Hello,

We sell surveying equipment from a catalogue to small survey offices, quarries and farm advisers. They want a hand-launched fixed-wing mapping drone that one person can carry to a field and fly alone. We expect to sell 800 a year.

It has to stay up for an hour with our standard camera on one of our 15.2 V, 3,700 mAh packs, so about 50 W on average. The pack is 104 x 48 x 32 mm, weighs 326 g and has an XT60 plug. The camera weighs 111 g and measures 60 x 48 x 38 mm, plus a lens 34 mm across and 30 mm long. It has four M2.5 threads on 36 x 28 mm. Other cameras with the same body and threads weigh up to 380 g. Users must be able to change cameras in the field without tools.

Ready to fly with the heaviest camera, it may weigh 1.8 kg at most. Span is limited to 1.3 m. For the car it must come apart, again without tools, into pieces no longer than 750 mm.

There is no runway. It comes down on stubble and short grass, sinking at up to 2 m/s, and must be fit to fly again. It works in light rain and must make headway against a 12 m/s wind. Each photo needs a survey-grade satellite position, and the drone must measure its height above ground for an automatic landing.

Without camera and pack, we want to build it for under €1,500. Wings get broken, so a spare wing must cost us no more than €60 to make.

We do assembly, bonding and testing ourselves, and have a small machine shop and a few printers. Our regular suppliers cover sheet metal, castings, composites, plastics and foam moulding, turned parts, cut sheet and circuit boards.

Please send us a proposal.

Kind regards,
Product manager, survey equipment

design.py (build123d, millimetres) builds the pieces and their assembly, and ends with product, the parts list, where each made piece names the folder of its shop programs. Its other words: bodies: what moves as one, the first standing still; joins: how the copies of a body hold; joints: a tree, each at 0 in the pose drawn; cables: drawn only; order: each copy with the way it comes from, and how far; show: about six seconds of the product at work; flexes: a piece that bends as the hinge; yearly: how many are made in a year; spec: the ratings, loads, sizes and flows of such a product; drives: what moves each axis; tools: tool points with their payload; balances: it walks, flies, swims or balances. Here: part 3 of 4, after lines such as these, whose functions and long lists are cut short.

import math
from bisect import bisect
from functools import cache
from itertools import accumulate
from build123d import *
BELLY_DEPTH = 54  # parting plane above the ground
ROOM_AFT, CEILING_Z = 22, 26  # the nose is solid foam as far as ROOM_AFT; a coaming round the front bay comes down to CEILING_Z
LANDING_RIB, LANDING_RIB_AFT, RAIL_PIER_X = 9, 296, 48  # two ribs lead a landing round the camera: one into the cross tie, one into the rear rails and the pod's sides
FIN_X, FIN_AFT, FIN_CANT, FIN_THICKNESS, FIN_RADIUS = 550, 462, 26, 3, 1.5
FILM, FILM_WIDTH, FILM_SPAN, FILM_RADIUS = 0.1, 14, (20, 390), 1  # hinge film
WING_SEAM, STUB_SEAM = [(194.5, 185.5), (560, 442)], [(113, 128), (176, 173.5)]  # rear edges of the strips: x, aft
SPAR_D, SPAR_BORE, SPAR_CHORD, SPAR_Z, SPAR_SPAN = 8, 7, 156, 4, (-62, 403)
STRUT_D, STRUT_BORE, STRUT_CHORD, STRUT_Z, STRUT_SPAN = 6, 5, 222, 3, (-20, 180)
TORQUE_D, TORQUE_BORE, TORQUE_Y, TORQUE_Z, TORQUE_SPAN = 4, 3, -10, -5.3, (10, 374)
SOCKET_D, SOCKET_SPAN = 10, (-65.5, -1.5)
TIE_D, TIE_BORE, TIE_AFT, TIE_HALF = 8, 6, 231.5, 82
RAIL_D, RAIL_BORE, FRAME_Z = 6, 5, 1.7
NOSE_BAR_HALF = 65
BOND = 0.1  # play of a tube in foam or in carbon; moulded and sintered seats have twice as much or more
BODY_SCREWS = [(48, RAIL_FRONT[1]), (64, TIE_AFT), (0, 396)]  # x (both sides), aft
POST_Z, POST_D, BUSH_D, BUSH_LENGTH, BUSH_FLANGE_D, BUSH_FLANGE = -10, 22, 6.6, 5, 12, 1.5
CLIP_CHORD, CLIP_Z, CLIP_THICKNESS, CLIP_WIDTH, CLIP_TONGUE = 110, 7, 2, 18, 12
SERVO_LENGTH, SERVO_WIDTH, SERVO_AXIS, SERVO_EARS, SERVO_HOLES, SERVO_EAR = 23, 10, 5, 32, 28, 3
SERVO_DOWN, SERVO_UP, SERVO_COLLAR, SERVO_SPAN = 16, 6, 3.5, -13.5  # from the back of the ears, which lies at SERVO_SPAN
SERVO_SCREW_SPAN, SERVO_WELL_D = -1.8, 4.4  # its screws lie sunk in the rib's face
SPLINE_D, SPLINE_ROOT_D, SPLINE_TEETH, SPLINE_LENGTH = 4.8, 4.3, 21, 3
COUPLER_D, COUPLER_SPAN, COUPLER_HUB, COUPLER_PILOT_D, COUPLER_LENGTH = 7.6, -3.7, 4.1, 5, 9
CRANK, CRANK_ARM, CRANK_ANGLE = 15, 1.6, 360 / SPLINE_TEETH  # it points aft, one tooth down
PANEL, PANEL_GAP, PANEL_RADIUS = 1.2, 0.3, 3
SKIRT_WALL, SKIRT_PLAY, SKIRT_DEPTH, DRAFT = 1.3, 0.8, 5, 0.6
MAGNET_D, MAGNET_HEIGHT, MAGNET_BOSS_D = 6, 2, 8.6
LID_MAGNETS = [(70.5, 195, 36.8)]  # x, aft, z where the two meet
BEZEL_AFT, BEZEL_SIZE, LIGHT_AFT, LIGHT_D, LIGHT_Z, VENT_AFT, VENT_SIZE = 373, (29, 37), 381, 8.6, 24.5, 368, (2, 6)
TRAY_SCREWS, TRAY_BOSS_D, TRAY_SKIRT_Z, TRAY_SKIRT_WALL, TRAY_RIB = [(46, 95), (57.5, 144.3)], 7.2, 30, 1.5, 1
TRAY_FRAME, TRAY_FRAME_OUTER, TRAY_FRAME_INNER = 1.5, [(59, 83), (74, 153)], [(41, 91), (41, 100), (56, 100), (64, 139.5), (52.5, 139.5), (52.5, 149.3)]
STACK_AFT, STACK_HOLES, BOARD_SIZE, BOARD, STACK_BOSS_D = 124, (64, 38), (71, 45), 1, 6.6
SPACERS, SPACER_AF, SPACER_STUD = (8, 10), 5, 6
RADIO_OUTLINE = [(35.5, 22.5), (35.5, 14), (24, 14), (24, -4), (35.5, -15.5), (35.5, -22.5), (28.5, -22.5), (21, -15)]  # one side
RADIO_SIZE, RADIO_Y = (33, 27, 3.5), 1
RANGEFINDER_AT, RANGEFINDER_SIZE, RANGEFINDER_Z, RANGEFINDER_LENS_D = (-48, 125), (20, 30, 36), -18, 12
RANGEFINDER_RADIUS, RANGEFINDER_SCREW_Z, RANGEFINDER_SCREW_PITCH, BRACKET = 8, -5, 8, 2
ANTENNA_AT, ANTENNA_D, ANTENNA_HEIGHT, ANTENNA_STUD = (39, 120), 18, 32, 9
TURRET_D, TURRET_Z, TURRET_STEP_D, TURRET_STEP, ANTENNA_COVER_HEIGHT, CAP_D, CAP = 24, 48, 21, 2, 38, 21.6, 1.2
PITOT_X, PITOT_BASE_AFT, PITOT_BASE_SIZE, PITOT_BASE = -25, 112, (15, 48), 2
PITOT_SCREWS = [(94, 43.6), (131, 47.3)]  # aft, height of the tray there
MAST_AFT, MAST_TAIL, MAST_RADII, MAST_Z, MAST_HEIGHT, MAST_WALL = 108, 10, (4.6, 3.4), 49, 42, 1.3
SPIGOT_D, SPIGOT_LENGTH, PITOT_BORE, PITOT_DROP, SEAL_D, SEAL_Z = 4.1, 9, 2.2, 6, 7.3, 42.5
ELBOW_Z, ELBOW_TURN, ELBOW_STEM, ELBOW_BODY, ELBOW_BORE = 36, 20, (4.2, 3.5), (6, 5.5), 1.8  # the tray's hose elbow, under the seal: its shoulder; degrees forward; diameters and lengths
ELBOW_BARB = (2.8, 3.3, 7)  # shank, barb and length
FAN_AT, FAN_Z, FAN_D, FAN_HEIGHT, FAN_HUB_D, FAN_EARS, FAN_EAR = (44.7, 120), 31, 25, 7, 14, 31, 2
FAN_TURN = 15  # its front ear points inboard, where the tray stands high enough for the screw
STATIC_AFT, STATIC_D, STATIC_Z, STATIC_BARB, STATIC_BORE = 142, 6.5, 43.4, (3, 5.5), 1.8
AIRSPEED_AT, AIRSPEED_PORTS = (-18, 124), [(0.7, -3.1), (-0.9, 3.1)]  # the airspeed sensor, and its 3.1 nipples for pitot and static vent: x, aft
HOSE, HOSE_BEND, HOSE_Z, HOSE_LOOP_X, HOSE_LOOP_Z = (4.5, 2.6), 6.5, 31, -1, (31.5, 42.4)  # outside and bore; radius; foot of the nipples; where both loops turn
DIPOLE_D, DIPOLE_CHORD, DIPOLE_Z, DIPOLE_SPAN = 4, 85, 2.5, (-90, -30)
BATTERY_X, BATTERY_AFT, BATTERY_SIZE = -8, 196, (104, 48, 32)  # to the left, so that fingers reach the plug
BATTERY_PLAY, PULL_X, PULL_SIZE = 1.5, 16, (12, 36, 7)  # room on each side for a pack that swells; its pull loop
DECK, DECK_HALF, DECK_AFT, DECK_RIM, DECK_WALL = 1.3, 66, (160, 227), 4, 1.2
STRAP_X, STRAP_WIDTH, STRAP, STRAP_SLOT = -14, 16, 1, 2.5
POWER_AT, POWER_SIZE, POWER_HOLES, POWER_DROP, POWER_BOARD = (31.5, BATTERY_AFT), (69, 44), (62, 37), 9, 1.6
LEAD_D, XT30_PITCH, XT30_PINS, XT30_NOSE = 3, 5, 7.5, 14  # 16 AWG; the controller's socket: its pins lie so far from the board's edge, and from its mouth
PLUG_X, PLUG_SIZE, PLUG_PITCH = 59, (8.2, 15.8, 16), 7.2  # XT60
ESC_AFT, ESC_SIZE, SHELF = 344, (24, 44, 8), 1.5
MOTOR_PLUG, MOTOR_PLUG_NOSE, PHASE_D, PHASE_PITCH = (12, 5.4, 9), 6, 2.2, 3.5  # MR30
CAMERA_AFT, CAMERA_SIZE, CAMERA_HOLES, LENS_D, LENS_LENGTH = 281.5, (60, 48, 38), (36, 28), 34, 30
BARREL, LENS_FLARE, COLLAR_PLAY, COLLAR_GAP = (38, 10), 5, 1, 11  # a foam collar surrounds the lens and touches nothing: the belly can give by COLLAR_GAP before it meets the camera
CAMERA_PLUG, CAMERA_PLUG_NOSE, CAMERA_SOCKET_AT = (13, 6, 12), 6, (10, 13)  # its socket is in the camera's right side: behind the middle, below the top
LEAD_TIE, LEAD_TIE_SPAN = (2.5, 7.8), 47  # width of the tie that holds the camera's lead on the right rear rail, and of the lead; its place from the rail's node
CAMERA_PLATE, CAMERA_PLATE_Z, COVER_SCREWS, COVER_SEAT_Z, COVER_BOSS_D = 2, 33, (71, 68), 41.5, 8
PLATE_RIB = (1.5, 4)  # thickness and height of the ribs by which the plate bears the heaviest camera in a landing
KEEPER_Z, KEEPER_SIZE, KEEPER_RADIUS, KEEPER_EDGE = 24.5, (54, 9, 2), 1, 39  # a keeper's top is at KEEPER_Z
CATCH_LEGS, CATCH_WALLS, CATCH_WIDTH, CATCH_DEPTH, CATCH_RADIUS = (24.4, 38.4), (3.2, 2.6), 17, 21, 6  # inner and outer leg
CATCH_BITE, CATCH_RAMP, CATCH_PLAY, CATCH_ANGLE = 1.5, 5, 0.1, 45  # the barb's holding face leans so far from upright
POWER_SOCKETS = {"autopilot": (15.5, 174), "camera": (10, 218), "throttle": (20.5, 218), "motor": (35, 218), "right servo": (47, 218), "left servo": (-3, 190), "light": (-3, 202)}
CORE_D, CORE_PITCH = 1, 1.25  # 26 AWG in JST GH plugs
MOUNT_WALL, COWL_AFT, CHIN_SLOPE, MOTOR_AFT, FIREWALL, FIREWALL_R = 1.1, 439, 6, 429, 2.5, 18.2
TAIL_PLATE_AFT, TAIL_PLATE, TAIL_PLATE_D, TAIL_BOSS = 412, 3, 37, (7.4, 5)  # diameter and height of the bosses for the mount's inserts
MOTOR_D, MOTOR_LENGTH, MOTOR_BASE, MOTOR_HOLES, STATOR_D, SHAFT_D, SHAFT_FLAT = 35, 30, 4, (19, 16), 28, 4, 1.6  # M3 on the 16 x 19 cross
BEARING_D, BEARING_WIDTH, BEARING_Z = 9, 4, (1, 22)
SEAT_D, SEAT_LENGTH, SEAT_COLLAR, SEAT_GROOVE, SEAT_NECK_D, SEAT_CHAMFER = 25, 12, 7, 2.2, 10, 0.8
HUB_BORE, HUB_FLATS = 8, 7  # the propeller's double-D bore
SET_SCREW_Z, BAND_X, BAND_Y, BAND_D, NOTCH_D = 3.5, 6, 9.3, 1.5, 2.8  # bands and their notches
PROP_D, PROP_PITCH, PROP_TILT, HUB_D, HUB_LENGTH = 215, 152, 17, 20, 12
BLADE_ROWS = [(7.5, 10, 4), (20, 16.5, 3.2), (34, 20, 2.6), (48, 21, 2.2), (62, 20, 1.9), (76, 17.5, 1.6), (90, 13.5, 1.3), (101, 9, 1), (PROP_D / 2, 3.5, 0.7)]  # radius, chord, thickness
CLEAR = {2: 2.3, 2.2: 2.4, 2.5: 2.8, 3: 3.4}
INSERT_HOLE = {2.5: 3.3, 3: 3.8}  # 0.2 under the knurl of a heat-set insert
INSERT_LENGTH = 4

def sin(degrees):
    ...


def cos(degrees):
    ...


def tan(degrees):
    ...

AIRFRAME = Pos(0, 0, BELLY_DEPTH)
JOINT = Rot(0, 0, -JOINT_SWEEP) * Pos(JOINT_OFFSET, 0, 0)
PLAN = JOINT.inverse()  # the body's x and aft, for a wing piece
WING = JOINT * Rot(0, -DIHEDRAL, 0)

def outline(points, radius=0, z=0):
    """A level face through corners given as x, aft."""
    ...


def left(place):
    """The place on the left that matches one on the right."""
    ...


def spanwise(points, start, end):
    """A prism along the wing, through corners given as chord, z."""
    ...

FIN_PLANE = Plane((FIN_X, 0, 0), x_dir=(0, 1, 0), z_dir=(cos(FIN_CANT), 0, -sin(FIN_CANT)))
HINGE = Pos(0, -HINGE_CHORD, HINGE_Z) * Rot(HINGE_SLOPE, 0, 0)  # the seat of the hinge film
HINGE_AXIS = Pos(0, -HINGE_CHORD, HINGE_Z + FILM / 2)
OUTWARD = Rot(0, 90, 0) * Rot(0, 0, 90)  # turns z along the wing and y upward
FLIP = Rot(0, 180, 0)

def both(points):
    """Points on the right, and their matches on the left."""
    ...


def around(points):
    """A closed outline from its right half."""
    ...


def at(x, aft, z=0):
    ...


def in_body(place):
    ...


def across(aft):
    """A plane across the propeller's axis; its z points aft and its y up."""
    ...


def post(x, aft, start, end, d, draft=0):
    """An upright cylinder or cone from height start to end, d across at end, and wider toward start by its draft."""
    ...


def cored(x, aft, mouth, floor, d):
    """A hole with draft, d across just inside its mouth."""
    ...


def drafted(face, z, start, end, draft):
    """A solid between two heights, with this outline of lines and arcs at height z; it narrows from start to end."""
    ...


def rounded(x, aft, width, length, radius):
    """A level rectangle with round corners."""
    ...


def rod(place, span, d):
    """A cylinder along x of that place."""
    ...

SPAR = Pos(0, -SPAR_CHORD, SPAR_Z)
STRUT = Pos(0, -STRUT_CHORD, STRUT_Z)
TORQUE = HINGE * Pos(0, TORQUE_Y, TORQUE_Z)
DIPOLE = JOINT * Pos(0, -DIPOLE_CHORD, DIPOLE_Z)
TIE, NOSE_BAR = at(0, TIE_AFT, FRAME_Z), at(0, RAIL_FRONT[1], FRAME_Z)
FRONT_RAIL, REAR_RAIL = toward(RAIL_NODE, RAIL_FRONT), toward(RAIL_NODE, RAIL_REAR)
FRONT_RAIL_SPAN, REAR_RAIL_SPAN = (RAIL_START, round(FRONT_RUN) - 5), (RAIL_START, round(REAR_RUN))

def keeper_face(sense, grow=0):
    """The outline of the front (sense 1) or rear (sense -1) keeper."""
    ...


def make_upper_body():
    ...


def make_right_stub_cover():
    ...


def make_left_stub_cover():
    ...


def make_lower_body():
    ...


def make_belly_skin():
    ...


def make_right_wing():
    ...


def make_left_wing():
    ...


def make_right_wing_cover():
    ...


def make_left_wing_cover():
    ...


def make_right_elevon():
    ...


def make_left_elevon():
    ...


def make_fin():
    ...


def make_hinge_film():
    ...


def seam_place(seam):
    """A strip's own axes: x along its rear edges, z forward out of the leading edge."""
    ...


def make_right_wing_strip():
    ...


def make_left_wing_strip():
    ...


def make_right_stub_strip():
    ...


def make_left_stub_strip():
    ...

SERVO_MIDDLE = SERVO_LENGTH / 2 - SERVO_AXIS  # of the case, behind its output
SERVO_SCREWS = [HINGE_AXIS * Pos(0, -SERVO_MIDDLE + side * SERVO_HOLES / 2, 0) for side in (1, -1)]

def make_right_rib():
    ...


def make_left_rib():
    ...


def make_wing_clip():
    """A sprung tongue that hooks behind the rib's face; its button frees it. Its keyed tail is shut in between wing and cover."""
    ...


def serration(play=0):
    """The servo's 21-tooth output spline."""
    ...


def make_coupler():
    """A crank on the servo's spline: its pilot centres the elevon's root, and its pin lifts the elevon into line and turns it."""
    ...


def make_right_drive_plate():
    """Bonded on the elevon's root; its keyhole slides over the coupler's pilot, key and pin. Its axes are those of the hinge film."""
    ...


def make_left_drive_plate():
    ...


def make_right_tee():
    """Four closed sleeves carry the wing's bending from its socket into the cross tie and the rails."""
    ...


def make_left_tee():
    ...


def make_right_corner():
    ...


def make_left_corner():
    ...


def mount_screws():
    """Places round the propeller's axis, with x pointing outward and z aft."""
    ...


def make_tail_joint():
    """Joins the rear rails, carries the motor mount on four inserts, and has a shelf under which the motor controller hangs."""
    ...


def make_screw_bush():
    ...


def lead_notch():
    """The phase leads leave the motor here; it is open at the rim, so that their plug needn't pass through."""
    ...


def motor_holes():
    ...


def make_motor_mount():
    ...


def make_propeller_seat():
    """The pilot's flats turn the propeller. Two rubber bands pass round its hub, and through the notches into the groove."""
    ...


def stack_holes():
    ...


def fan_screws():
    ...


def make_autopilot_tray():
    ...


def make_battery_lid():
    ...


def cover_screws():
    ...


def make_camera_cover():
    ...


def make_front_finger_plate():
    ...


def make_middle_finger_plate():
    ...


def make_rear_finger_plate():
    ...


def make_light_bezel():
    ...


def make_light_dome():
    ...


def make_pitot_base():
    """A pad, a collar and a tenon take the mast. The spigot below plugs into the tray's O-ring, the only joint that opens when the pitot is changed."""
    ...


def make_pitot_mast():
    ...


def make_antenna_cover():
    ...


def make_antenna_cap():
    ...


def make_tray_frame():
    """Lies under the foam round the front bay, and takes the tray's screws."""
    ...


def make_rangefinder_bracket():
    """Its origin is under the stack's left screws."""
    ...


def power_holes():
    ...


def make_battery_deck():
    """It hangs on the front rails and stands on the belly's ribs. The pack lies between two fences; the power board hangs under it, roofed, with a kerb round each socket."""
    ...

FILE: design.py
def catch_heights():
    """Top of the outer leg, tip of the barb and bottom of the spring, as z from the camera's top: all lie below it."""
    corner = KEEPER_Z - KEEPER_SIZE[2] - CAMERA_PLATE_Z + CAMERA_PLATE - CATCH_PLAY  # under the keeper's edge
    barb = corner - CATCH_BITE / tan(CATCH_ANGLE)
    return corner + (KEEPER_EDGE - CATCH_LEGS[1]) / tan(CATCH_ANGLE), barb, barb - CATCH_DEPTH


def catch_width(barb):
    """A wedge: the spring is widest at the top."""
    return drafted(rounded(0, 0, CATCH_WIDTH, 120, 1), barb, 30, -40, DRAFT)


def catch_prism(points):
    """Through corners given as forward, z."""
    return spanwise([(-forward, z) for forward, z in points], -CATCH_WIDTH, CATCH_WIDTH)


def catch():
    """A U-spring with a sloping barb: some 15 N push it home, and some 18 N lift it out, at a strain of 0.8%."""
    (inner, outer), (thick, thin), (top, barb, bottom) = CATCH_LEGS, CATCH_WALLS, catch_heights()
    lean, tip, root = CATCH_DEPTH * tan(1), KEEPER_EDGE + CATCH_BITE, CAMERA_HOLES[1] / 2 + 4
    with BuildPart() as spring:
        with BuildSketch(Plane.YZ) as legs:
            Polygon((root, 0), (inner, 0), (inner + lean, bottom), (outer - lean, bottom), (outer, top), (outer - thin, top), (outer - thin - lean, bottom + thin), (inner + thick + lean, bottom + thin),
                    (inner + thick, thick), (root, thick), align=None)
            fillet(legs.vertices().group_by(Axis.Y)[1], CATCH_RADIUS - thin)
            fillet(legs.vertices().group_by(Axis.Y)[0], CATCH_RADIUS)
        extrude(amount=CATCH_WIDTH, both=True)
        add(catch_prism([(outer - 1, top), (outer, top), (tip, barb), (tip - 0.05, barb - 0.6), (outer - 0.3, barb - CATCH_RAMP), (outer - 1, barb - CATCH_RAMP)]))
        add(catch_width(barb), mode=Mode.INTERSECT)
    return spring.part


def plate_ribs():
    """A ring round the camera's screws, and a rib along each arm."""
    (thick, high), (width, length) = PLATE_RIB, (size + 9.6 for size in CAMERA_HOLES)
    top, start, end = CAMERA_PLATE + high, length / 2 / math.sin(math.atan2(*COVER_SCREWS[::-1])) - 1, (math.hypot(*COVER_SCREWS) - COVER_BOSS_D - 1) / 2
    with BuildPart() as ribs:
        add(drafted(rounded(0, 0, width, length, 3.8), CAMERA_PLATE, CAMERA_PLATE, top, DRAFT))
        add(drafted(rounded(0, 0, width - 2 * thick, length - 2 * thick, 3.8 - thick), CAMERA_PLATE, top, CAMERA_PLATE, DRAFT), mode=Mode.SUBTRACT)
        for x, aft in cover_screws():
            add(Rot(0, 0, math.degrees(math.atan2(CAMERA_AFT - aft, x))) * drafted(rounded((start + end) / 2, 0, end - start, thick, 0.3), CAMERA_PLATE, CAMERA_PLATE, top, DRAFT))
    return ribs.part


def make_camera_plate():
    """The camera hangs on it under the cover, clear of the belly; its springs hold both in the bay."""
    spring = catch()
    with BuildPart() as plate:
        with BuildSketch():
            RectangleRounded(CAMERA_HOLES[0] + 10, CAMERA_HOLES[1] + 10, 4)
            for way in (1, -1):
                SlotCenterToCenter(math.hypot(*COVER_SCREWS), COVER_BOSS_D + 0.4, rotation=way * math.degrees(math.atan2(*COVER_SCREWS[::-1])))
            RectangleRounded(CAMERA_HOLES[0] - 9, CAMERA_HOLES[1] - 6, 5, mode=Mode.SUBTRACT)
            with GridLocations(*CAMERA_HOLES, 2, 2):
                Circle(CLEAR[2.5] / 2, mode=Mode.SUBTRACT)
        extrude(amount=CAMERA_PLATE)
        add(plate_ribs())
        with PolarLocations(0, 2):
            add(spring)
        add([post(x, aft - CAMERA_AFT, 0, CAMERA_PLATE - INSERT_LENGTH, COVER_BOSS_D - 0.2, DRAFT) for x, aft in cover_screws()])
        add([cored(x, aft - CAMERA_AFT, CAMERA_PLATE - INSERT_LENGTH, CAMERA_PLATE, INSERT_HOLE[3]) for x, aft in cover_screws()], mode=Mode.SUBTRACT)
    return plate.part


def make_catch_keeper():
    with BuildPart() as keeper:
        with BuildSketch():
            RectangleRounded(*KEEPER_SIZE[:2], KEEPER_RADIUS)
        extrude(amount=KEEPER_SIZE[2])
    return keeper.part


# Circuit boards

SENSOR_Z = CEILING_Z - BOARD
COMPUTER_Z = SENSOR_Z - SPACERS[0] - BOARD
RADIO_Z = COMPUTER_Z - SPACERS[1] - BOARD  # the lower face of each board
POWER_TOP = -DECK - POWER_DROP
POWER_Z = POWER_TOP - POWER_BOARD


def bare_board(face, holes, d, thickness=BOARD):
    with BuildPart() as board:
        with BuildSketch():
            add(face)
            with GridLocations(*holes, 2, 2):
                Circle(d / 2, mode=Mode.SUBTRACT)
        extrude(amount=thickness, dir=(0, 0, 1))
    return board.part


def make_sensor_board():
    with BuildPart() as board:
        add(bare_board(rounded(0, 0, *BOARD_SIZE, 2), STACK_HOLES, 2.7))
    return board.part


def make_computer_board():
    with BuildPart() as board:
        add(bare_board(rounded(0, 0, *BOARD_SIZE, 2), STACK_HOLES, 2.7))
    return board.part


def make_radio_board():
    with BuildPart() as board:
        add(bare_board(outline([(x, -y) for x, y in around(RADIO_OUTLINE)], 1.5), STACK_HOLES, 2.7))
    return board.part


def make_power_board():
    with BuildPart() as board:
        add(bare_board(rounded(0, 0, *POWER_SIZE, 2), POWER_HOLES, CLEAR[2.2], POWER_BOARD))
        x, aft = POWER_SOCKETS["motor"]
        leads = [hole for side in (1, -1) for hole in ((PLUG_X, BATTERY_AFT + side * PLUG_PITCH / 2, 4.5), (x + side * XT30_PITCH / 2, aft - XT30_PINS, 1.9))]
        add([post(x - POWER_AT[0], aft - POWER_AT[1], 0, POWER_BOARD, d) for x, aft, d in leads], mode=Mode.SUBTRACT)
    return board.part


# Bought units

UP = (Align.CENTER, Align.CENTER, Align.MIN)
DOWN = (Align.CENTER, Align.CENTER, Align.MAX)


def make_tube(d, bore, span):
    with BuildPart() as tube:
        add(rod(Pos(), (0, span[1] - span[0]), d))
        chamfer(tube.edges().filter_by(GeomType.CIRCLE), 0.3)
        add(rod(Pos(), (0, span[1] - span[0]), bore), mode=Mode.SUBTRACT)
    return tube.part


def make_motor_stator():
    with BuildPart() as stator:
        with BuildSketch():
            Circle(STATOR_D / 2 + 2)
            with PolarLocations(STATOR_D / 2 + 2, 4, 45):
                Circle(5, mode=Mode.SUBTRACT)
            with Locations(*motor_holes()):
                Circle(1.5, mode=Mode.SUBTRACT)
            add(lead_notch(), mode=Mode.SUBTRACT)
        extrude(amount=MOTOR_BASE)
        Cylinder(BEARING_D / 2 + 1.5, BEARING_Z[1] + BEARING_WIDTH, align=UP)
        Cylinder(BEARING_D / 2 - 0.7, MOTOR_LENGTH, align=UP, mode=Mode.SUBTRACT)
        add([post(0, 0, 0, BEARING_Z[0] + BEARING_WIDTH, BEARING_D), post(0, 0, BEARING_Z[1], MOTOR_LENGTH, BEARING_D)], mode=Mode.SUBTRACT)
    return stator.part


def make_motor_windings():
    with BuildPart() as windings:
        with Locations((0, 0, 16)):
            Cylinder(STATOR_D / 2, 14)
            Cylinder(STATOR_D / 2 - 1.2, 19)
            Cylinder(BEARING_D / 2 + 1.5, 20, mode=Mode.SUBTRACT)
            with PolarLocations(12.5, 12):
                Box(8, 1.2, 20, mode=Mode.SUBTRACT)
    return windings.part


def make_motor_bearing():
    with BuildPart() as bearing:
        Cylinder(BEARING_D / 2, BEARING_WIDTH, align=UP)
        Cylinder(SHAFT_D / 2 + 0.02, BEARING_WIDTH, align=UP, mode=Mode.SUBTRACT)
    return bearing.part


def make_motor_rotor():
    r, inner, shaft, end = MOTOR_D / 2, STATOR_D / 2 + 0.4, SHAFT_D / 2 - 0.01, MOTOR_LENGTH + SEAT_LENGTH
    with BuildPart() as rotor:
        with BuildSketch(Plane.XZ):
            Polygon((0, 0.5), (shaft, 0.5), (shaft, 27), (r - 1.5, 27), (r - 1.5, 23), (inner, 23), (inner, 9), (r - 1.5, 9), (r - 1.5, MOTOR_BASE + 1), (r, MOTOR_BASE + 1), (r, 28.5), (r - 1.5, MOTOR_LENGTH),
                    (shaft, MOTOR_LENGTH), (shaft, end - 0.4), (shaft - 0.4, end), (0, end), align=None)
        revolve(axis=Axis.Z)
        with Locations((0, 0, 25)):
            with PolarLocations(r, 8, 17):
                Box(5, 8, 2.4, mode=Mode.SUBTRACT)  # cooling slots
        with Locations((0, 0, MOTOR_LENGTH + SET_SCREW_Z)):
            with GridLocations(0, 2 * SHAFT_FLAT + 1, 1, 2):
                Box(5, 1, 5, mode=Mode.SUBTRACT)  # flats for the set screws
    return rotor.part


def blade_section(radius, chord, thickness):
    angle = min(math.degrees(math.atan(PROP_PITCH / (2 * math.pi * radius))), 55)
    middle = max(0.6 + chord * sin(angle) / 2, HUB_LENGTH / 2 * (radius < HUB_D / 2))
    return Wire([Edge.make_ellipse(chord / 2, thickness / 2, Plane((radius, 0, middle), x_dir=(0, cos(angle), sin(angle)), z_dir=(1, 0, 0)))])


def make_propeller():
    blade = Solid.make_loft([blade_section(*row) for row in BLADE_ROWS])
    with BuildPart() as propeller:
        Cylinder(HUB_D / 2, HUB_LENGTH, align=UP)
        chamfer(propeller.edges().filter_by(GeomType.CIRCLE), 0.5)
        with PolarLocations(0, 2):
            add(blade)
        with BuildSketch():
            Circle(HUB_BORE / 2)
            Rectangle(HUB_D, HUB_FLATS, mode=Mode.INTERSECT)
        extrude(amount=HUB_LENGTH, mode=Mode.SUBTRACT)
    return propeller.part


def make_rubber_band():
    """A ring of 10 x 2, as it is when stretched by 80%: the two press with some 35 N."""
    height = SEAT_LENGTH - SEAT_COLLAR - SEAT_GROOVE + HUB_LENGTH + BAND_D
    path = rounded(0, 0, 2 * BAND_Y, height, 1.2).outer_wire()
    with BuildPart() as band:
        with BuildSketch(Plane(path @ 0, z_dir=path % 0)):
            Circle(BAND_D / 2)
        sweep(path=path)
    return band.part


def make_servo_case():
    """Output along z, the long end toward -x; the back of the ears is z = 0."""
    with BuildPart() as case:
        with BuildSketch(Plane.XY.offset(-SERVO_DOWN)):
            with Locations((-SERVO_MIDDLE, 0)):
                RectangleRounded(SERVO_LENGTH, SERVO_WIDTH, 0.8)
        extrude(amount=SERVO_DOWN + SERVO_UP)
        with BuildSketch():
            with Locations((-SERVO_MIDDLE, 0)):
                RectangleRounded(SERVO_EARS, SERVO_WIDTH - 2, 1.5)
                with GridLocations(SERVO_HOLES, 0, 2, 1):
                    Circle(1, mode=Mode.SUBTRACT)  # M2
        extrude(amount=SERVO_EAR)
        top = SERVO_UP + SERVO_COLLAR
        add([post(0, 0, SERVO_UP, top, SERVO_WIDTH - 0.6), post(-6, 0, SERVO_UP, top - 1, 5.6)])
        add(post(0, 0, top, top - 3.5, SPLINE_D + 0.1), mode=Mode.SUBTRACT)
    return case.part


def make_servo_output():
    top = SERVO_UP + SERVO_COLLAR
    with BuildPart() as output:
        add(post(0, 0, top - 3.4, top + 0.2, SPLINE_D + 0.04))
        extrude(Pos(0, 0, top + 0.2) * serration(), amount=SPLINE_LENGTH - 0.2, dir=(0, 0, 1))
        add(post(0, 0, top + SPLINE_LENGTH, top - 2.5, 2), mode=Mode.SUBTRACT)
    return output.part


def make_battery():
    width, length, height = PULL_SIZE
    with BuildPart() as pack:
        Box(*BATTERY_SIZE, align=UP)
        fillet(pack.edges(), 3)
        with BuildSketch(Plane.YZ.offset(PULL_X)):
            with Locations((0, BATTERY_SIZE[2])):
                Ellipse(length / 2, height)
                Ellipse(length / 2 - STRAP, height - STRAP, mode=Mode.SUBTRACT)
        extrude(amount=width / 2, both=True)
    return pack.part


def motor_plug_face(grow):
    """The keyed outline of an MR30 plug, across its pins."""
    x, y = MOTOR_PLUG[0] / 2 + grow, MOTOR_PLUG[1] / 2 + grow
    return outline([(-x, -y), (x - 1.5, -y), (x, 1.5 - y), (x, y - 1.5), (x - 1.5, y), (-x, y)])


def make_motor_controller():
    """Its origin is the mouth of the motor's socket; z points aft."""
    width, length, height = ESC_SIZE
    with BuildPart() as controller:
        Box(width, height, length, align=DOWN)
        fillet(controller.edges(), 1.5)
        extrude(motor_plug_face(-0.6), amount=MOTOR_PLUG_NOSE + 0.5, dir=(0, 0, -1), mode=Mode.SUBTRACT)
    return controller.part


def make_motor_plug():
    with BuildPart() as plug:
        extrude(motor_plug_face(0), amount=MOTOR_PLUG[2], dir=(0, 0, 1))
        extrude(motor_plug_face(-0.57), amount=MOTOR_PLUG_NOSE, dir=(0, 0, -1))
    return plug.part


def make_radio_module():
    with BuildPart() as radio:
        Box(RADIO_SIZE[0], RADIO_SIZE[1], 0.8, align=UP)
        with Locations((0, 0, 0.8)):
            Box(RADIO_SIZE[0] - 2, RADIO_SIZE[1] - 2, RADIO_SIZE[2] - 0.8, align=UP)  # shield
        with Locations((-RADIO_SIZE[0] / 2 + 1, 0, 1.5)), GridLocations(0, 12, 1, 2):
            Cylinder(2.5, 3, align=UP, mode=Mode.SUBTRACT)  # its two U.FL sockets lie here
    return radio.part


def plug_face(grow):
    """The keyed outline of an XT60 plug; its chamfered end, the minus pole, points forward."""
    x, y = PLUG_SIZE[0] / 2 + grow, PLUG_SIZE[1] / 2 + grow
    return outline(around([(x - 2.5, -y), (x, 2.5 - y), (x, y)]))


def make_battery_socket():
    with BuildPart() as socket:
        extrude(plug_face(0), amount=PLUG_SIZE[2], dir=(0, 0, 1))
        extrude(Pos(0, 0, PLUG_SIZE[2]) * plug_face(-0.8), amount=8, dir=(0, 0, -1), mode=Mode.SUBTRACT)
    return socket.part


def make_battery_plug():
    with BuildPart() as plug:
        extrude(plug_face(0), amount=8, dir=(0, 0, 1))
        extrude(plug_face(-0.77), amount=7.5, dir=(0, 0, -1))
    return plug.part


def make_strap(size, width, radius):
    """A closed band round a section of this size, with its upper corners rounded."""
    with BuildPart() as strap:
        with BuildSketch() as loop:
            Rectangle(*size, align=(Align.CENTER, Align.MIN))
            inner = fillet(loop.vertices().group_by(Axis.Y)[-1], radius)
            offset(amount=STRAP)
            add(inner, mode=Mode.SUBTRACT)
        extrude(amount=width / 2, both=True)
    return strap.part


def camera_plug_face(grow):
    """The keyed outline of the camera's plug, across its pins."""
    x, y = CAMERA_PLUG[0] / 2 + grow, CAMERA_PLUG[1] / 2 + grow
    return outline(around([(x, -y), (x - 1, y)]), 0.6)


def make_camera_plug():
    with BuildPart() as plug:
        extrude(camera_plug_face(0), amount=CAMERA_PLUG[2], dir=(0, 0, 1))
        extrude(camera_plug_face(-1.17), amount=CAMERA_PLUG_NOSE, dir=(0, 0, -1))
    return plug.part


def make_lead_tie():
    """Drawn tight round a rail and the flat lead that lies on it."""
    with BuildPart() as tie:
        with BuildSketch() as loop:
            Circle(RAIL_D / 2)
            Polygon(*around([(RAIL_D / 2 * cos(15), -RAIL_D / 2 * sin(15)), (LEAD_TIE[1] / 2, RAIL_D / 2), (LEAD_TIE[1] / 2, RAIL_D / 2 + CORE_D + 0.2)]), align=None)
            inner = loop.sketch
            offset(amount=STRAP)
            add(inner, mode=Mode.SUBTRACT)
        extrude(amount=LEAD_TIE[0] / 2, both=True)
    return tie.part


CAMERA_SOCKET = Pos(CAMERA_SIZE[0] / 2, -CAMERA_SOCKET_AT[0], -CAMERA_SOCKET_AT[1]) * OUTWARD


def make_camera():
    """Its origin is the middle of its top face."""
    height = CAMERA_SIZE[2]
    with BuildPart() as camera:
        Box(*CAMERA_SIZE, align=DOWN)
        fillet(camera.edges().filter_by(Axis.Z), 5)
        add([post(0, 0, -height, -height - BARREL[1], BARREL[0]), post(0, 0, -height, -height - LENS_LENGTH, LENS_D)])
        add(post(0, 0, -height - LENS_LENGTH, -height - LENS_LENGTH + 2, LENS_D - 10, 45), mode=Mode.SUBTRACT)
        with GridLocations(*CAMERA_HOLES, 2, 2):
            Cylinder(1.25, 6, align=DOWN, mode=Mode.SUBTRACT)
        extrude(CAMERA_SOCKET * camera_plug_face(-1.2), amount=CAMERA_PLUG_NOSE + 0.5, dir=(-1, 0, 0), mode=Mode.SUBTRACT)
    return camera.part


def make_rangefinder():
    width, length, height = RANGEFINDER_SIZE
    with BuildPart() as finder:
        with BuildSketch():
            RectangleRounded(width, length, RANGEFINDER_RADIUS)
        extrude(amount=height)
        with GridLocations(0, RANGEFINDER_LENS_D + 2, 1, 2):
            Cylinder(RANGEFINDER_LENS_D / 2, 2, align=UP, mode=Mode.SUBTRACT)
        for side in (1, -1):
            add(rod(Pos(0, side * RANGEFINDER_SCREW_PITCH / 2, RANGEFINDER_SCREW_Z - RANGEFINDER_Z), (width / 2 - 4, width / 2), 2), mode=Mode.SUBTRACT)
    return finder.part

def make_rangefinder_lens():
    with BuildPart() as lens:
        Cylinder(RANGEFINDER_LENS_D / 2, 1.5, align=DOWN)
    return lens.part


def make_antenna():
    with BuildPart() as antenna:
        Cylinder(ANTENNA_D / 2, ANTENNA_HEIGHT, align=UP)
        fillet(antenna.edges().group_by(Axis.Z)[-1], 2)
        Cylinder(3, ANTENNA_STUD, align=DOWN)
    return antenna.part


def make_fan():
    with BuildPart() as fan:
        with BuildSketch(Plane.XY.offset(FAN_HEIGHT - FAN_EAR)):
            SlotCenterToCenter(FAN_EARS, 5, rotation=90)
            with GridLocations(0, FAN_EARS, 1, 2):
                Circle(CLEAR[2.2] / 2, mode=Mode.SUBTRACT)
        extrude(amount=FAN_EAR)
        Cylinder(FAN_D / 2, FAN_HEIGHT, align=UP)
        Cylinder(FAN_D / 2 - 0.8, FAN_HEIGHT, align=UP, mode=Mode.SUBTRACT)
        Cylinder(FAN_HUB_D / 2, FAN_HEIGHT - 0.5, align=UP)
        with PolarLocations(FAN_D / 2 - 3.2, 3, 30):
            Box(5.6, 1.4, 1, align=UP)  # struts
        with Locations((0, 0, 4)), PolarLocations(FAN_HUB_D / 2 + 1.5, 7):
            Box(4.6, 6, 0.6, rotation=(35, 0, 0))  # blades
    return fan.part


def make_dipole():
    with BuildPart() as dipole:
        add(rod(Pos(), (0, DIPOLE_SPAN[1] - DIPOLE_SPAN[0]), DIPOLE_D))
    return dipole.part


def make_pitot_elbow():
    """Its origin is on its shoulder; the barb points along x."""
    (shank, barb, length), (d, high) = ELBOW_BARB, ELBOW_BODY
    outlet = Pos(0, 0, -high / 2)
    with BuildPart() as elbow:
        Cylinder(ELBOW_STEM[0] / 2, ELBOW_STEM[1], align=UP)
        chamfer(elbow.edges().group_by(Axis.Z)[-1], 0.3)
        Cylinder(d / 2, high, align=DOWN)
        add([rod(outlet, (0, d / 2 + length / 2), shank), outlet * Solid.make_cone(barb / 2, HOSE[1] / 2 - 0.1, length / 2, Plane.YZ.offset(d / 2 + length / 2))])
        add([post(0, 0, ELBOW_STEM[1], -high / 2 - 1, ELBOW_BORE + 0.4), rod(outlet, (0, d / 2 + length), ELBOW_BORE)], mode=Mode.SUBTRACT)
    return elbow.part


def airspeed_port(k):
    return tuple(a + b for a, b in zip(AIRSPEED_AT, AIRSPEED_PORTS[k]))


def hose(k, *corners):
    """A loop from a barb on the tray to one of the sensor's nipples, long enough to be pushed on in plain sight, with the board held off."""
    x, aft = airspeed_port(k)
    points = [at(*corner).position for corner in (*corners, (HOSE_LOOP_X, aft, HOSE_LOOP_Z[1]), (x, aft, HOSE_LOOP_Z[1]), (x, aft, HOSE_Z))]
    with BuildPart() as loop:
        with BuildLine() as path:
            FilletPolyline(*points, radius=HOSE_BEND)
        with BuildSketch(Plane(points[0], z_dir=points[1] - points[0])):
            Circle(HOSE[0] / 2)
            Circle(HOSE[1] / 2, mode=Mode.SUBTRACT)
        sweep(path=path.wire())
    return loop.part


def make_pitot_hose():
    runs = (ELBOW_BODY[0] / 2 + 0.2, (HOSE_LOOP_X - PITOT_X) / cos(ELBOW_TURN))
    return hose(0, *((PITOT_X + run * cos(ELBOW_TURN), PITOT_BASE_AFT - run * sin(ELBOW_TURN), ELBOW_Z - ELBOW_BODY[1] / 2) for run in runs))


def make_static_hose():
    return hose(1, (PITOT_X, STATIC_AFT, STATIC_Z - PANEL - 0.5), (PITOT_X, STATIC_AFT, HOSE_LOOP_Z[0]), (HOSE_LOOP_X, STATIC_AFT, HOSE_LOOP_Z[0]))


def make_static_vent():
    with BuildPart() as vent:
        Cylinder(STATIC_D / 2, 4, align=UP)
        Cylinder(STATIC_BARB[0] / 2, STATIC_BARB[1], align=DOWN)
        add([post(0, 0, 4, 2.5, STATIC_D - 2), post(0, 0, 4, -STATIC_BARB[1], STATIC_BORE)], mode=Mode.SUBTRACT)
    return vent.part


def make_lamp():
    with BuildPart() as lamp:
        Cylinder(2.5, 8.6, align=UP)
        fillet(lamp.edges().group_by(Axis.Z)[-1], 2.4)
        Cylinder(2.9, 1, align=UP)
        Box(3, 0.5, 4, align=DOWN)
    return lamp.part


# Standard parts

HEADS = {"ISO7380 M3": (5.7, 1.65, 2), "ISO7380 M2.5": (4.7, 1.4, 1.5), "ISO7045 M2": (4, 1.6, 0), "TAPPING 2.2": (4.2, 1.8, 0)}  # across, high, key


def make_screw(kind, d, length):
    across_head, high, key = HEADS[kind]
    r = across_head / 2
    with BuildPart() as screw:
        with BuildSketch(Plane.XZ):
            with BuildLine():
                Polyline((0.42 * r + 0.1, high), (0, high), (0, -length), (0.38 * d, -length), (d / 2, 0.12 * d - length), (d / 2, 0), (r, 0), (r, 0.15 * high))
                RadiusArc((r, 0.15 * high), (0.42 * r + 0.1, high), -r * 1.2)
            make_face()
        revolve(axis=Axis.Z)
        with BuildSketch(Plane.XY.offset(high)):
            if key:
                RegularPolygon(key / 2, 6, major_radius=False)
            else:
                Rectangle(r, 0.5)
                Rectangle(0.5, r)
        extrude(amount=-0.65 * high, mode=Mode.SUBTRACT)
    return screw.part


def make_set_screw():
    with BuildPart() as screw:
        Cylinder(1.5, 10, align=DOWN)
        chamfer(screw.edges().group_by(Axis.Z)[0], 0.35)
        with BuildSketch():
            RegularPolygon(0.75, 6, major_radius=False)
        extrude(amount=-2, mode=Mode.SUBTRACT)
    return screw.part


def make_insert(d):
    with BuildPart() as insert:
        Cylinder(d / 2 + 0.5, INSERT_LENGTH, align=DOWN)
        Cylinder(d / 2, INSERT_LENGTH, align=DOWN, mode=Mode.SUBTRACT)
    return insert.part


def make_antenna_nut():
    with BuildPart() as nut:
        with BuildSketch():
            RegularPolygon(5, 6, major_radius=False)
            Circle(3, mode=Mode.SUBTRACT)
        extrude(amount=3)
    return nut.part


def make_spacer(length):
    with BuildPart() as spacer:
        with BuildSketch():
            RegularPolygon(SPACER_AF / 2, 6, major_radius=False)
        extrude(amount=length)
        Cylinder(1.25, SPACER_STUD, align=DOWN)
        add(post(0, 0, length, length - 5.5, 2.5), mode=Mode.SUBTRACT)
    return spacer.part


def make_magnet():
    with BuildPart() as magnet:
        Cylinder(MAGNET_D / 2, MAGNET_HEIGHT, align=UP)
    return magnet.part


def make_o_ring():
    with BuildPart() as ring:
        Torus(3, 1)
    return ring.part


# Where the pieces lie

def pair(place):
    """Right and left places of a piece that is alike on both sides of its own x axis."""
    return [AIRFRAME * place, AIRFRAME * left(place) * Rot(0, 0, 180)]


def mirrored(place):
    return AIRFRAME * left(place)


def along(place, span):
    return place * Pos(span[0], 0, 0)


def point(x, aft, z):
    return [x, -aft, BELLY_DEPTH + z]


def heading(place, axis="x_dir", sign=1):
    return list(getattr(Plane(place), axis) * sign)


SERVO = WING * HINGE_AXIS * Pos(SERVO_SPAN, 0, 0) * OUTWARD
COUPLER = WING * HINGE_AXIS * Pos(COUPLER_SPAN, 0, 0) * OUTWARD * Rot(0, 0, CRANK_ANGLE)
FIN = WING * PLAN * FIN_PLANE.location * Pos(-FIN_AFT, 0, 0)
MOTOR = AIRFRAME * across(MOTOR_AFT).location
ROTOR = MOTOR * Rot(0, 0, -PROP_TILT)
SEAT = ROTOR * Pos(0, 0, MOTOR_LENGTH)
BAND_Z = (SEAT_COLLAR + SEAT_GROOVE + SEAT_LENGTH + HUB_LENGTH) / 2
CAMERA_TOP = AIRFRAME * at(0, CAMERA_AFT, CAMERA_PLATE_Z - CAMERA_PLATE)
RANGEFINDER = AIRFRAME * at(*RANGEFINDER_AT, RANGEFINDER_Z)
ANTENNA_Z = TURRET_Z + TURRET_STEP
ESC_FRONT, ESC_BACK, ESC_Z = ESC_AFT - ESC_SIZE[1] / 2, ESC_AFT + ESC_SIZE[1] / 2, FRAME_Z - ESC_SIZE[2] / 2
ESC = AIRFRAME * across(ESC_BACK).location * Pos(0, ESC_Z, 0)
LEAD_ANCHOR = REAR_RAIL * Pos(LEAD_TIE_SPAN, 0, 0)

if __name__ == "__main__":
    fin, film, clip, coupler, bush = make_fin(), make_hinge_film(), make_wing_clip(), make_coupler(), make_screw_bush()
    spar, strut, torque_rod = make_tube(SPAR_D, SPAR_BORE, SPAR_SPAN), make_tube(STRUT_D, STRUT_BORE, STRUT_SPAN), make_tube(TORQUE_D, TORQUE_BORE, TORQUE_SPAN)
    socket, front_rail, rear_rail = make_tube(SOCKET_D, SPAR_D + BOND, SOCKET_SPAN), make_tube(RAIL_D, RAIL_BORE, FRONT_RAIL_SPAN), make_tube(RAIL_D, RAIL_BORE, REAR_RAIL_SPAN)
    servo_case, servo_output, dipole, magnet, band, lens = make_servo_case(), make_servo_output(), make_dipole(), make_magnet(), make_rubber_band(), make_rangefinder_lens()
    m3x6, m3x8, m3x12, m3x16 = (make_screw("ISO7380 M3", 3, length) for length in (6, 8, 12, 16))
    m25x6, m25x8 = (make_screw("ISO7380 M2.5", 2.5, length) for length in (6, 8))
    m2x5, m2x10, m2x12 = (make_screw("ISO7045 M2", 2, length) for length in (5, 10, 12))
    small_tapper = make_screw("TAPPING 2.2", 2.2, 6.5)
    m3_insert, m25_insert, set_screw, bearing, keeper = make_insert(3), make_insert(2.5), make_set_screw(), make_motor_bearing(), make_catch_keeper()
    short_spacer, long_spacer = (make_spacer(length) for length in SPACERS)

    assembly = Compound(children=[
        AIRFRAME * make_upper_body(),  # Upper body-1
        AIRFRAME * make_lower_body(),  # Lower body-1
        AIRFRAME * make_belly_skin(),  # Belly skin-1
        AIRFRAME * make_right_stub_cover(),  # Right stub cover-1
        AIRFRAME * make_left_stub_cover(),  # Left stub cover-1
        AIRFRAME * seam_place(STUB_SEAM) * make_right_stub_strip(),  # Right stub strip-1
        mirrored(seam_place(STUB_SEAM)) * make_left_stub_strip(),  # Left stub strip-1
        *[AIRFRAME * at(x, aft, POST_Z - BUSH_LENGTH - BUSH_FLANGE) * bush for x, aft in both(BODY_SCREWS)],  # Screw bush
        *[AIRFRAME * at(x, aft, POST_Z - BUSH_LENGTH - BUSH_FLANGE) * FLIP * m3x12 for x, aft in both(BODY_SCREWS)],  # Body screw
        *[AIRFRAME * at(x, aft, POST_Z) * FLIP * m3_insert for x, aft in both(BODY_SCREWS)],  # Frame insert
        AIRFRAME * TIE * Pos(-TIE_HALF, 0, 0) * make_tube(TIE_D, TIE_BORE, (-TIE_HALF, TIE_HALF)),  # Cross tie-1
        AIRFRAME * NOSE_BAR * Pos(-NOSE_BAR_HALF, 0, 0) * make_tube(RAIL_D, RAIL_BORE, (-NOSE_BAR_HALF, NOSE_BAR_HALF)),  # Nose bar-1
        *[place * front_rail for place in pair(along(FRONT_RAIL, FRONT_RAIL_SPAN))],  # Front rail
        *[place * rear_rail for place in pair(along(REAR_RAIL, REAR_RAIL_SPAN))],  # Rear rail
        *[place * socket for place in pair(along(WING * SPAR, SOCKET_SPAN))],  # Wing socket
        AIRFRAME * make_right_tee(),  # Right tee-1
        AIRFRAME * make_left_tee(),  # Left tee-1
        AIRFRAME * make_right_corner(),  # Right corner-1
        AIRFRAME * make_left_corner(),  # Left corner-1
        AIRFRAME * make_tail_joint(),  # Tail joint-1
        AIRFRAME * WING * make_right_rib(),  # Right rib-1
        mirrored(WING) * make_left_rib(),  # Left rib-1
        *[place * servo_case for place in pair(SERVO)],  # Servo case
        *[place * servo_output for place in pair(SERVO)],  # Servo output
        *[place * m2x12 for hole in SERVO_SCREWS for place in pair(WING * hole * Pos(SERVO_SCREW_SPAN, 0, 0) * OUTWARD)],  # Servo screw
        *[place * coupler for place in pair(COUPLER)],  # Coupler
        *[place * m2x10 for place in pair(COUPLER * Pos(0, 0, COUPLER_LENGTH))],  # Coupler screw
        AIRFRAME * WING * make_right_wing(),  # Right wing-1
        mirrored(WING) * make_left_wing(),  # Left wing-1
        AIRFRAME * WING * PLAN * seam_place(WING_SEAM) * make_right_wing_strip(),  # Right wing strip-1
        mirrored(WING * PLAN * seam_place(WING_SEAM)) * make_left_wing_strip(),  # Left wing strip-1
        AIRFRAME * WING * make_right_wing_cover(),  # Right wing cover-1
        mirrored(WING) * make_left_wing_cover(),  # Left wing cover-1
        *[place * spar for place in pair(along(WING * SPAR, SPAR_SPAN))],  # Spar
        *[place * strut for place in pair(along(WING * STRUT, STRUT_SPAN))],  # Rear strut
        *[place * clip for place in pair(WING * Pos(0, -CLIP_CHORD, CLIP_Z))],  # Wing clip
        AIRFRAME * FIN * fin,  # Fin-1
        mirrored(FIN) * Pos(0, 0, FIN_THICKNESS) * FLIP * fin,  # Fin-2
        *[place * film for place in pair(WING * HINGE * Pos(sum(FILM_SPAN) / 2, 0, 0))],  # Hinge film
        AIRFRAME * WING * make_right_elevon(),  # Right elevon-1
        mirrored(WING) * make_left_elevon(),  # Left elevon-1
        AIRFRAME * WING * HINGE * make_right_drive_plate(),  # Right drive plate-1
        mirrored(WING * HINGE) * make_left_drive_plate(),  # Left drive plate-1
        *[place * torque_rod for place in pair(along(WING * TORQUE, TORQUE_SPAN))],  # Torque rod
        AIRFRAME * make_motor_mount(),  # Motor mount-1
        *[AIRFRAME * place * Pos(0, 0, TAIL_PLATE_AFT + TAIL_BOSS[1]) * m3_insert for place in mount_screws()],  # Mount insert
        *[AIRFRAME * place * Pos(0, 0, MOTOR_AFT) * m3x16 for place in mount_screws()],  # Mount screw
        MOTOR * make_motor_stator(),  # Motor stator-1
        MOTOR * make_motor_windings(),  # Motor windings-1
        *[MOTOR * Pos(0, 0, z) * bearing for z in BEARING_Z],  # Motor bearing
        ROTOR * make_motor_rotor(),  # Motor rotor-1
        *[MOTOR * Pos(x, y, -FIREWALL) * FLIP * m3x6 for x, y in motor_holes()],  # Motor screw
        SEAT * make_propeller_seat(),  # Propeller seat-1
        *[SEAT * Pos(0, 0, SET_SCREW_Z) * Rot(angle, 0, 0) * Pos(0, 0, SHAFT_FLAT + 10) * set_screw for angle in (90, -90)],  # Set screw
        SEAT * Pos(0, 0, SEAT_LENGTH) * make_propeller(),  # Propeller-1
        *[SEAT * Pos(x, 0, BAND_Z) * OUTWARD * band for x in (BAND_X, -BAND_X)],  # Rubber band
        ESC * make_motor_controller(),  # Motor controller-1
        ESC * make_motor_plug(),  # Motor plug-1
        AIRFRAME * across(ESC_AFT).location * Pos(0, FRAME_Z + SHELF, 0) * Rot(0, 0, 180) * make_strap((ESC_SIZE[0], ESC_SIZE[2] + SHELF), 3.6, 1.5),  # Cable tie-1
        AIRFRAME * make_autopilot_tray(),  # Autopilot tray-1
        AIRFRAME * Pos(0, 0, CEILING_Z - TRAY_FRAME) * make_tray_frame(),  # Tray frame-1
        *[AIRFRAME * at(x, aft, CEILING_Z) * FLIP * m3_insert for x, aft in both(TRAY_SCREWS)],  # Tray insert
        *[AIRFRAME * at(x, aft, CEILING_Z - TRAY_FRAME) * FLIP * m3x8 for x, aft in both(TRAY_SCREWS)],  # Tray screw
        *[AIRFRAME * at(x, aft, CEILING_Z) * FLIP * m25_insert for x, aft in stack_holes()],  # Stack insert
        AIRFRAME * at(0, STACK_AFT, SENSOR_Z) * make_sensor_board(),  # Sensor board-1
        *[AIRFRAME * at(x, aft, SENSOR_Z) * FLIP * short_spacer for x, aft in stack_holes()],  # Short spacer
        AIRFRAME * at(0, STACK_AFT, COMPUTER_Z + BOARD) * FLIP * make_computer_board(),  # Computer board-1
        *[AIRFRAME * at(x, aft, COMPUTER_Z) * FLIP * long_spacer for x, aft in stack_holes()],  # Long spacer
        AIRFRAME * at(0, STACK_AFT, RADIO_Z + BOARD) * FLIP * make_radio_board(),  # Radio board-1
        AIRFRAME * at(0, STACK_AFT - RADIO_Y, RADIO_Z) * FLIP * make_radio_module(),  # Radio module-1
        *[AIRFRAME * at(x, aft, RADIO_Z) * FLIP * m25x6 for x, aft in stack_holes()[::2]],  # Stack screw
        *[AIRFRAME * at(x, aft, RADIO_Z - BRACKET) * FLIP * m25x8 for x, aft in stack_holes()[1::2]],  # Bracket screw
        AIRFRAME * at(-STACK_HOLES[0] / 2, STACK_AFT, RADIO_Z) * make_rangefinder_bracket(),  # Rangefinder bracket-1
        RANGEFINDER * make_rangefinder(),  # Rangefinder-1
        *[RANGEFINDER * Pos(0, side * (RANGEFINDER_LENS_D / 2 + 1), 2) * lens for side in (1, -1)],  # Rangefinder lens
        *[RANGEFINDER * Pos(RANGEFINDER_SIZE[0] / 2 + BRACKET, side * RANGEFINDER_SCREW_PITCH / 2, RANGEFINDER_SCREW_Z - RANGEFINDER_Z) * OUTWARD * m2x5 for side in (1, -1)],  # Rangefinder screw
        AIRFRAME * at(*ANTENNA_AT, ANTENNA_Z) * make_antenna(),  # Satellite antenna-1
        AIRFRAME * at(*ANTENNA_AT, ANTENNA_Z - PANEL) * FLIP * make_antenna_nut(),  # Antenna nut-1
        AIRFRAME * at(*FAN_AT, FAN_Z) * Rot(0, 0, FAN_TURN) * make_fan(),  # Fan-1
        *[AIRFRAME * at(x, aft, FAN_Z + FAN_HEIGHT - FAN_EAR) * FLIP * small_tapper for x, aft in fan_screws()],  # Fan screw
        AIRFRAME * at(*ANTENNA_AT, TURRET_Z) * make_antenna_cover(),  # Antenna cover-1
        AIRFRAME * at(*ANTENNA_AT, TURRET_Z + ANTENNA_COVER_HEIGHT) * make_antenna_cap(),  # Antenna cap-1
        AIRFRAME * make_pitot_base(),  # Pitot base-1
        AIRFRAME * at(PITOT_X, PITOT_BASE_AFT, MAST_Z) * make_pitot_mast(),  # Pitot mast-1
        AIRFRAME * at(PITOT_X, PITOT_BASE_AFT, SEAL_Z + 1) * make_o_ring(),  # Pitot seal-1
        AIRFRAME * at(PITOT_X, PITOT_BASE_AFT, ELBOW_Z) * Rot(0, 0, ELBOW_TURN) * make_pitot_elbow(),  # Pitot elbow-1
        AIRFRAME * make_pitot_hose(),  # Pitot hose-1
        *[AIRFRAME * at(PITOT_X, aft, z - 0.4) * m25_insert for aft, z in PITOT_SCREWS],  # Pitot insert
        *[AIRFRAME * at(PITOT_X, aft, z + PITOT_BASE - 0.5) * m25x6 for aft, z in PITOT_SCREWS],  # Pitot screw
        AIRFRAME * at(PITOT_X, STATIC_AFT, STATIC_Z) * make_static_vent(),  # Static vent-1
        AIRFRAME * make_static_hose(),  # Static hose-1
        *[place * dipole for place in pair(along(DIPOLE, DIPOLE_SPAN))],  # Radio antenna
        AIRFRAME * make_battery_deck(),  # Battery deck-1
        AIRFRAME * at(*POWER_AT, POWER_Z) * make_power_board(),  # Power board-1
        *[AIRFRAME * at(x, aft, POWER_Z) * FLIP * small_tapper for x, aft in power_holes()],  # Power board screw
        AIRFRAME * at(PLUG_X, BATTERY_AFT, POWER_TOP) * make_battery_socket(),  # Battery socket-1
        AIRFRAME * at(PLUG_X, BATTERY_AFT, POWER_TOP + PLUG_SIZE[2]) * make_battery_plug(),  # Battery plug-1
        AIRFRAME * at(BATTERY_X, BATTERY_AFT) * make_battery(),  # Battery-1
        AIRFRAME * at(STRAP_X, BATTERY_AFT, -DECK) * OUTWARD * make_strap((BATTERY_SIZE[1], BATTERY_SIZE[2] + DECK), STRAP_WIDTH, 3),  # Battery strap-1
        AIRFRAME * make_battery_lid(),  # Battery lid-1
        AIRFRAME * make_camera_cover(),  # Camera cover-1
        *[AIRFRAME * at(x, aft, z) * magnet for x, aft, z in both(LID_MAGNETS)],  # Lid magnet
        *[AIRFRAME * at(x, aft, z - MAGNET_HEIGHT) * magnet for x, aft, z in both(LID_MAGNETS)],  # Body magnet
        CAMERA_TOP * make_camera_plate(),  # Camera plate-1
        CAMERA_TOP * make_camera(),  # Camera-1
        CAMERA_TOP * CAMERA_SOCKET * make_camera_plug(),  # Camera plug-1
        AIRFRAME * LEAD_ANCHOR * OUTWARD * make_lead_tie(),  # Lead tie-1
        *[CAMERA_TOP * Pos(0, 0, CAMERA_PLATE) * place * m25x6 for place in GridLocations(*CAMERA_HOLES, 2, 2)],  # Camera screw
        *[AIRFRAME * at(x, aft, CAMERA_PLATE_Z - INSERT_LENGTH) * FLIP * m3_insert for x, aft in cover_screws()],  # Cover insert
        *[AIRFRAME * Pos(keeper_face(sense).center()) * Pos(0, 0, KEEPER_Z - KEEPER_SIZE[2]) * keeper for sense in (1, -1)],  # Catch keeper
        *[AIRFRAME * at(x, aft, COVER_SEAT_Z) * m3x12 for x, aft in cover_screws()],  # Cover screw
        AIRFRAME * make_front_finger_plate(),  # Front finger plate-1
        AIRFRAME * make_middle_finger_plate(),  # Middle finger plate-1
        AIRFRAME * make_rear_finger_plate(),  # Rear finger plate-1
        AIRFRAME * make_light_bezel(),  # Light bezel-1
        AIRFRAME * at(0, LIGHT_AFT, LIGHT_Z) * make_light_dome(),  # Light dome-1
        AIRFRAME * at(0, LIGHT_AFT, LIGHT_Z - 1) * make_lamp(),  # Status lamp-1
    ])


def made(material, finish, *names, **more):
    return {name: {"folder": name.lower().replace(" ", "_"), "material": material, "finish": finish, **more} for name in names}


def unit(name, material, finish, grams, **more):
    return {"bought": name, "material": material, "finish": finish, "grams": grams, **more}


def carbon(d, bore, span):
    length = span[1] - span[0]
    return unit(f"carbon fibre tube {d} x {bore}, {length:g} long", "carbon fibre", "#161616 plastic", round(math.pi / 4 * (d * d - bore * bore) * length * 0.00155, 1))


def thread(d, pitch, start, end, male=False):
    return {"male": male, "d": d, "pitch": pitch, "from": list(start), "to": list(end)}


def spacer(length):
    threads = [thread(2.5, 0.45, (0, 0, 0), (0, 0, -SPACER_STUD), True), thread(2.5, 0.45, (0, 0, length), (0, 0, length - 5.5))]
    return unit(f"male-female hexagon spacer M2.5 x {length}, aluminium", "aluminium", "black anodised", round(0.06 * length, 1), threads=threads)


def copies(name, count):
    return [f"{name}-{k + 1}" for k in range(count)]


def put(names, way=None, travel=30, **more):
    names = [names] if isinstance(names, str) else names
    return {"put": names, **({"from": list(way), "travel": travel} if way else {}), **more}


FOAM, BLACK, PANEL_BLACK, YELLOW = "#1d1d1e plastic", "black plastic", "#171718 plastic", "#e8ae0c plastic"
MOTOR_UNIT = "brushless outrunner motor 2814, 900 KV, 15.2 V, 250 W, shaft 4"
SERVO_UNIT = "digital wing servo 23 x 10, metal gears 300:1, ball bearing, ears tapped M2, 5 V 1 A, 0.32 N m"
FINDER_UNIT = "laser rangefinder 120 m, 5 V 0.5 W"
ABOVE, BELOW, FORE, AFT, RIGHT, LEFT = (0, 0, 1), (0, 0, -1), (0, 1, 0), (0, -1, 0), (1, 0, 0), (-1, 0, 0)
SIDES = [("Right", 1, 1), ("Left", 2, -1)]  # name, number of the copy, sign of x


def sided(vector, sign):
    return [sign * vector[0], vector[1], vector[2]]


def wing_way(sign, axis="x_dir", sense=1, place=WING):
    return sided(heading(place, axis, sense), sign)

def side_joins(side, k, sign):
    wing, elevon, rib, tee, corner, plate = (f"{side} {name}-1" for name in ("wing", "elevon", "rib", "tee", "corner", "drive plate"))
    bonded = [(tee, "Cross tie-1"), (tee, f"Wing socket-{k}"), (tee, f"Front rail-{k}"), (tee, f"Rear rail-{k}"), (corner, f"Front rail-{k}"), (corner, "Nose bar-1"), ("Tail joint-1", f"Rear rail-{k}"),
              ("Upper body-1", f"Wing socket-{k}"), ("Upper body-1", f"Front rail-{k}"), ("Upper body-1", rib), (rib, f"Wing socket-{k}"), ("Upper body-1", f"Radio antenna-{k}"),
              ("Upper body-1", f"{side} stub strip-1"), ("Upper body-1", f"{side} stub cover-1"), (wing, f"{side} wing strip-1"), (wing, f"{side} wing cover-1"), (wing, f"Spar-{k}"), (wing, f"Rear strut-{k}"), (wing, f"Wing clip-{k}"), (wing, f"Fin-{k}"),
              (f"{side} wing cover-1", f"Wing clip-{k}"), ("Battery deck-1", f"Front rail-{k}"),
              (wing, f"Hinge film-{k}"), (elevon, f"Hinge film-{k}"), (elevon, plate), (elevon, f"Torque rod-{k}"), (plate, f"Torque rod-{k}")]
    return [[a, b, "glue"] for a, b in bonded] + [[f"Wing clip-{k}", rib, "snap"]]


def servo_steps(side, k, sign):
    """The servo comes up through the open belly, and is screwed to the rib from outside."""
    out = wing_way(sign)
    path = [list(Vector(out) * SERVO_SPAN * 1.2), list(Vector(BELOW) * 40)]
    return [put([f"Servo case-{k}", f"Servo output-{k}"], path=path), put([f"Servo screw-{k}", f"Servo screw-{k + 2}", f"Coupler-{k}"], out), put(f"Coupler screw-{k}", out)]


def wing_group(side, k, sign):
    up, down = wing_way(sign, "z_dir"), wing_way(sign, "z_dir", -1)
    return [{"group": f"{side} elevon", "steps": [put(f"{side} elevon-1"), put(f"Torque rod-{k}", down), put(f"{side} drive plate-1", wing_way(sign, sense=-1), 40)]},
            {"group": f"{side} wing", "steps": [
                put(f"{side} wing-1"), put([f"Spar-{k}", f"Rear strut-{k}"], down), put(f"Wing clip-{k}", down), put(f"{side} wing cover-1", down), put(f"Fin-{k}", wing_way(sign, "z_dir", place=FIN)),
                put(f"{side} wing strip-1", wing_way(sign, "z_dir", place=WING * PLAN * seam_place(WING_SEAM))), put(f"@{side} elevon", sided(heading(WING * PLAN, "y_dir", -1), sign), 90),
                put(f"Hinge film-{k}", up)]}]


def cables(d, colours, *points, side=None):
    """Cores side by side through points (x, aft, z); the first and the last point also give their direction. The first core leaves a socket's first pin."""
    spots, cores = [Vector(point(*p[:3])) for p in points], colours.split()
    ways = [(Vector(p[3]) if len(p) > 3 else spots[k + 1] - spots[k - 1]).normalized() for k, p in enumerate(points)]
    sides = [Vector(side) if side else Vector(ABOVE).cross(way).normalized() for way in ways]
    return [{"d": d, "finish": f"{colour} rubber", "through": [["airframe", list(spot + aside * (k - (len(cores) - 1) / 2) * CORE_PITCH), list(way)] for spot, way, aside in zip(spots, ways, sides)]}
            for k, colour in enumerate(cores)]


def turned(points):
    return [(-p[0], p[1], p[2], *([sided(p[3], -1)] if len(p) > 3 else [])) for p in points]


PLUG_Z, COMPUTER_PLUG_Z, SENSOR_PLUG_Z = POWER_TOP + 2.2, COMPUTER_Z - 2.2, CEILING_Z + 2.2
SERVO_LEAD = [(44, LANDING_RIB_AFT, -5, AFT), (45, 326, -5), (47, 342, 1), (*in_body(SERVO * Pos(-13, 0, -SERVO_DOWN)), heading(WING))]
DIPOLE_LEAD = [(*in_body(DIPOLE * Pos(-114, 0, 0)), heading(JOINT)), (*in_body(along(DIPOLE, DIPOLE_SPAN)), heading(JOINT))]
POWER_CORES, SENSOR_CORES, FOUR_WAY = "red" + " grey" * 10 + " black white green black", "red" + " grey" * 9 + " black", "red yellow white black"
XT30_X, XT30_MOUTH = POWER_SOCKETS["motor"][0], POWER_SOCKETS["motor"][1] - XT30_PINS + XT30_NOSE
RADIO_PORTS = [(RADIO_SIZE[0] / 2 - 1, STACK_AFT - RADIO_Y + offset, RADIO_Z - 2.3, RIGHT) for offset in (-6, 6)]

product = {
    "name": "Mapping drone",
    "yearly": 800,
    "pieces": {
        **made("foam", FOAM, "Upper body", "Lower body", "Right stub cover", "Left stub cover", "Right wing", "Left wing", "Right wing cover", "Left wing cover", "Right elevon", "Left elevon", "Fin"),
        **made("PP", "#2c2c2e plastic", "Belly skin"),
        **made("PETG", "#262627 plastic", "Right wing strip", "Left wing strip", "Right stub strip", "Left stub strip"),
        **made("PET", FOAM, "Hinge film", flexible=True),
        **made("ASA", YELLOW, "Right rib", "Left rib", "Antenna cap"),
        **made("ASA", PANEL_BLACK, "Autopilot tray", "Battery lid", "Camera cover", "Antenna cover", "Battery deck", "Front finger plate", "Middle finger plate", "Rear finger plate", "Light bezel", "Pitot base"),
        **made("PA12", PANEL_BLACK, "Right drive plate", "Left drive plate", "Right tee", "Left tee", "Rangefinder bracket"),
        **made("ASA", "white plastic", "Pitot mast"), **made("PC", "white plastic", "Light dome"),
        **made("PA6", BLACK, "Wing clip"), **made("acetal (POM)", BLACK, "Camera plate"), **made("acetal (POM)", "white plastic", "Coupler"),
        **made("PA6-GF30", PANEL_BLACK, "Right corner", "Left corner", "Tail joint", "Screw bush", "Motor mount"),
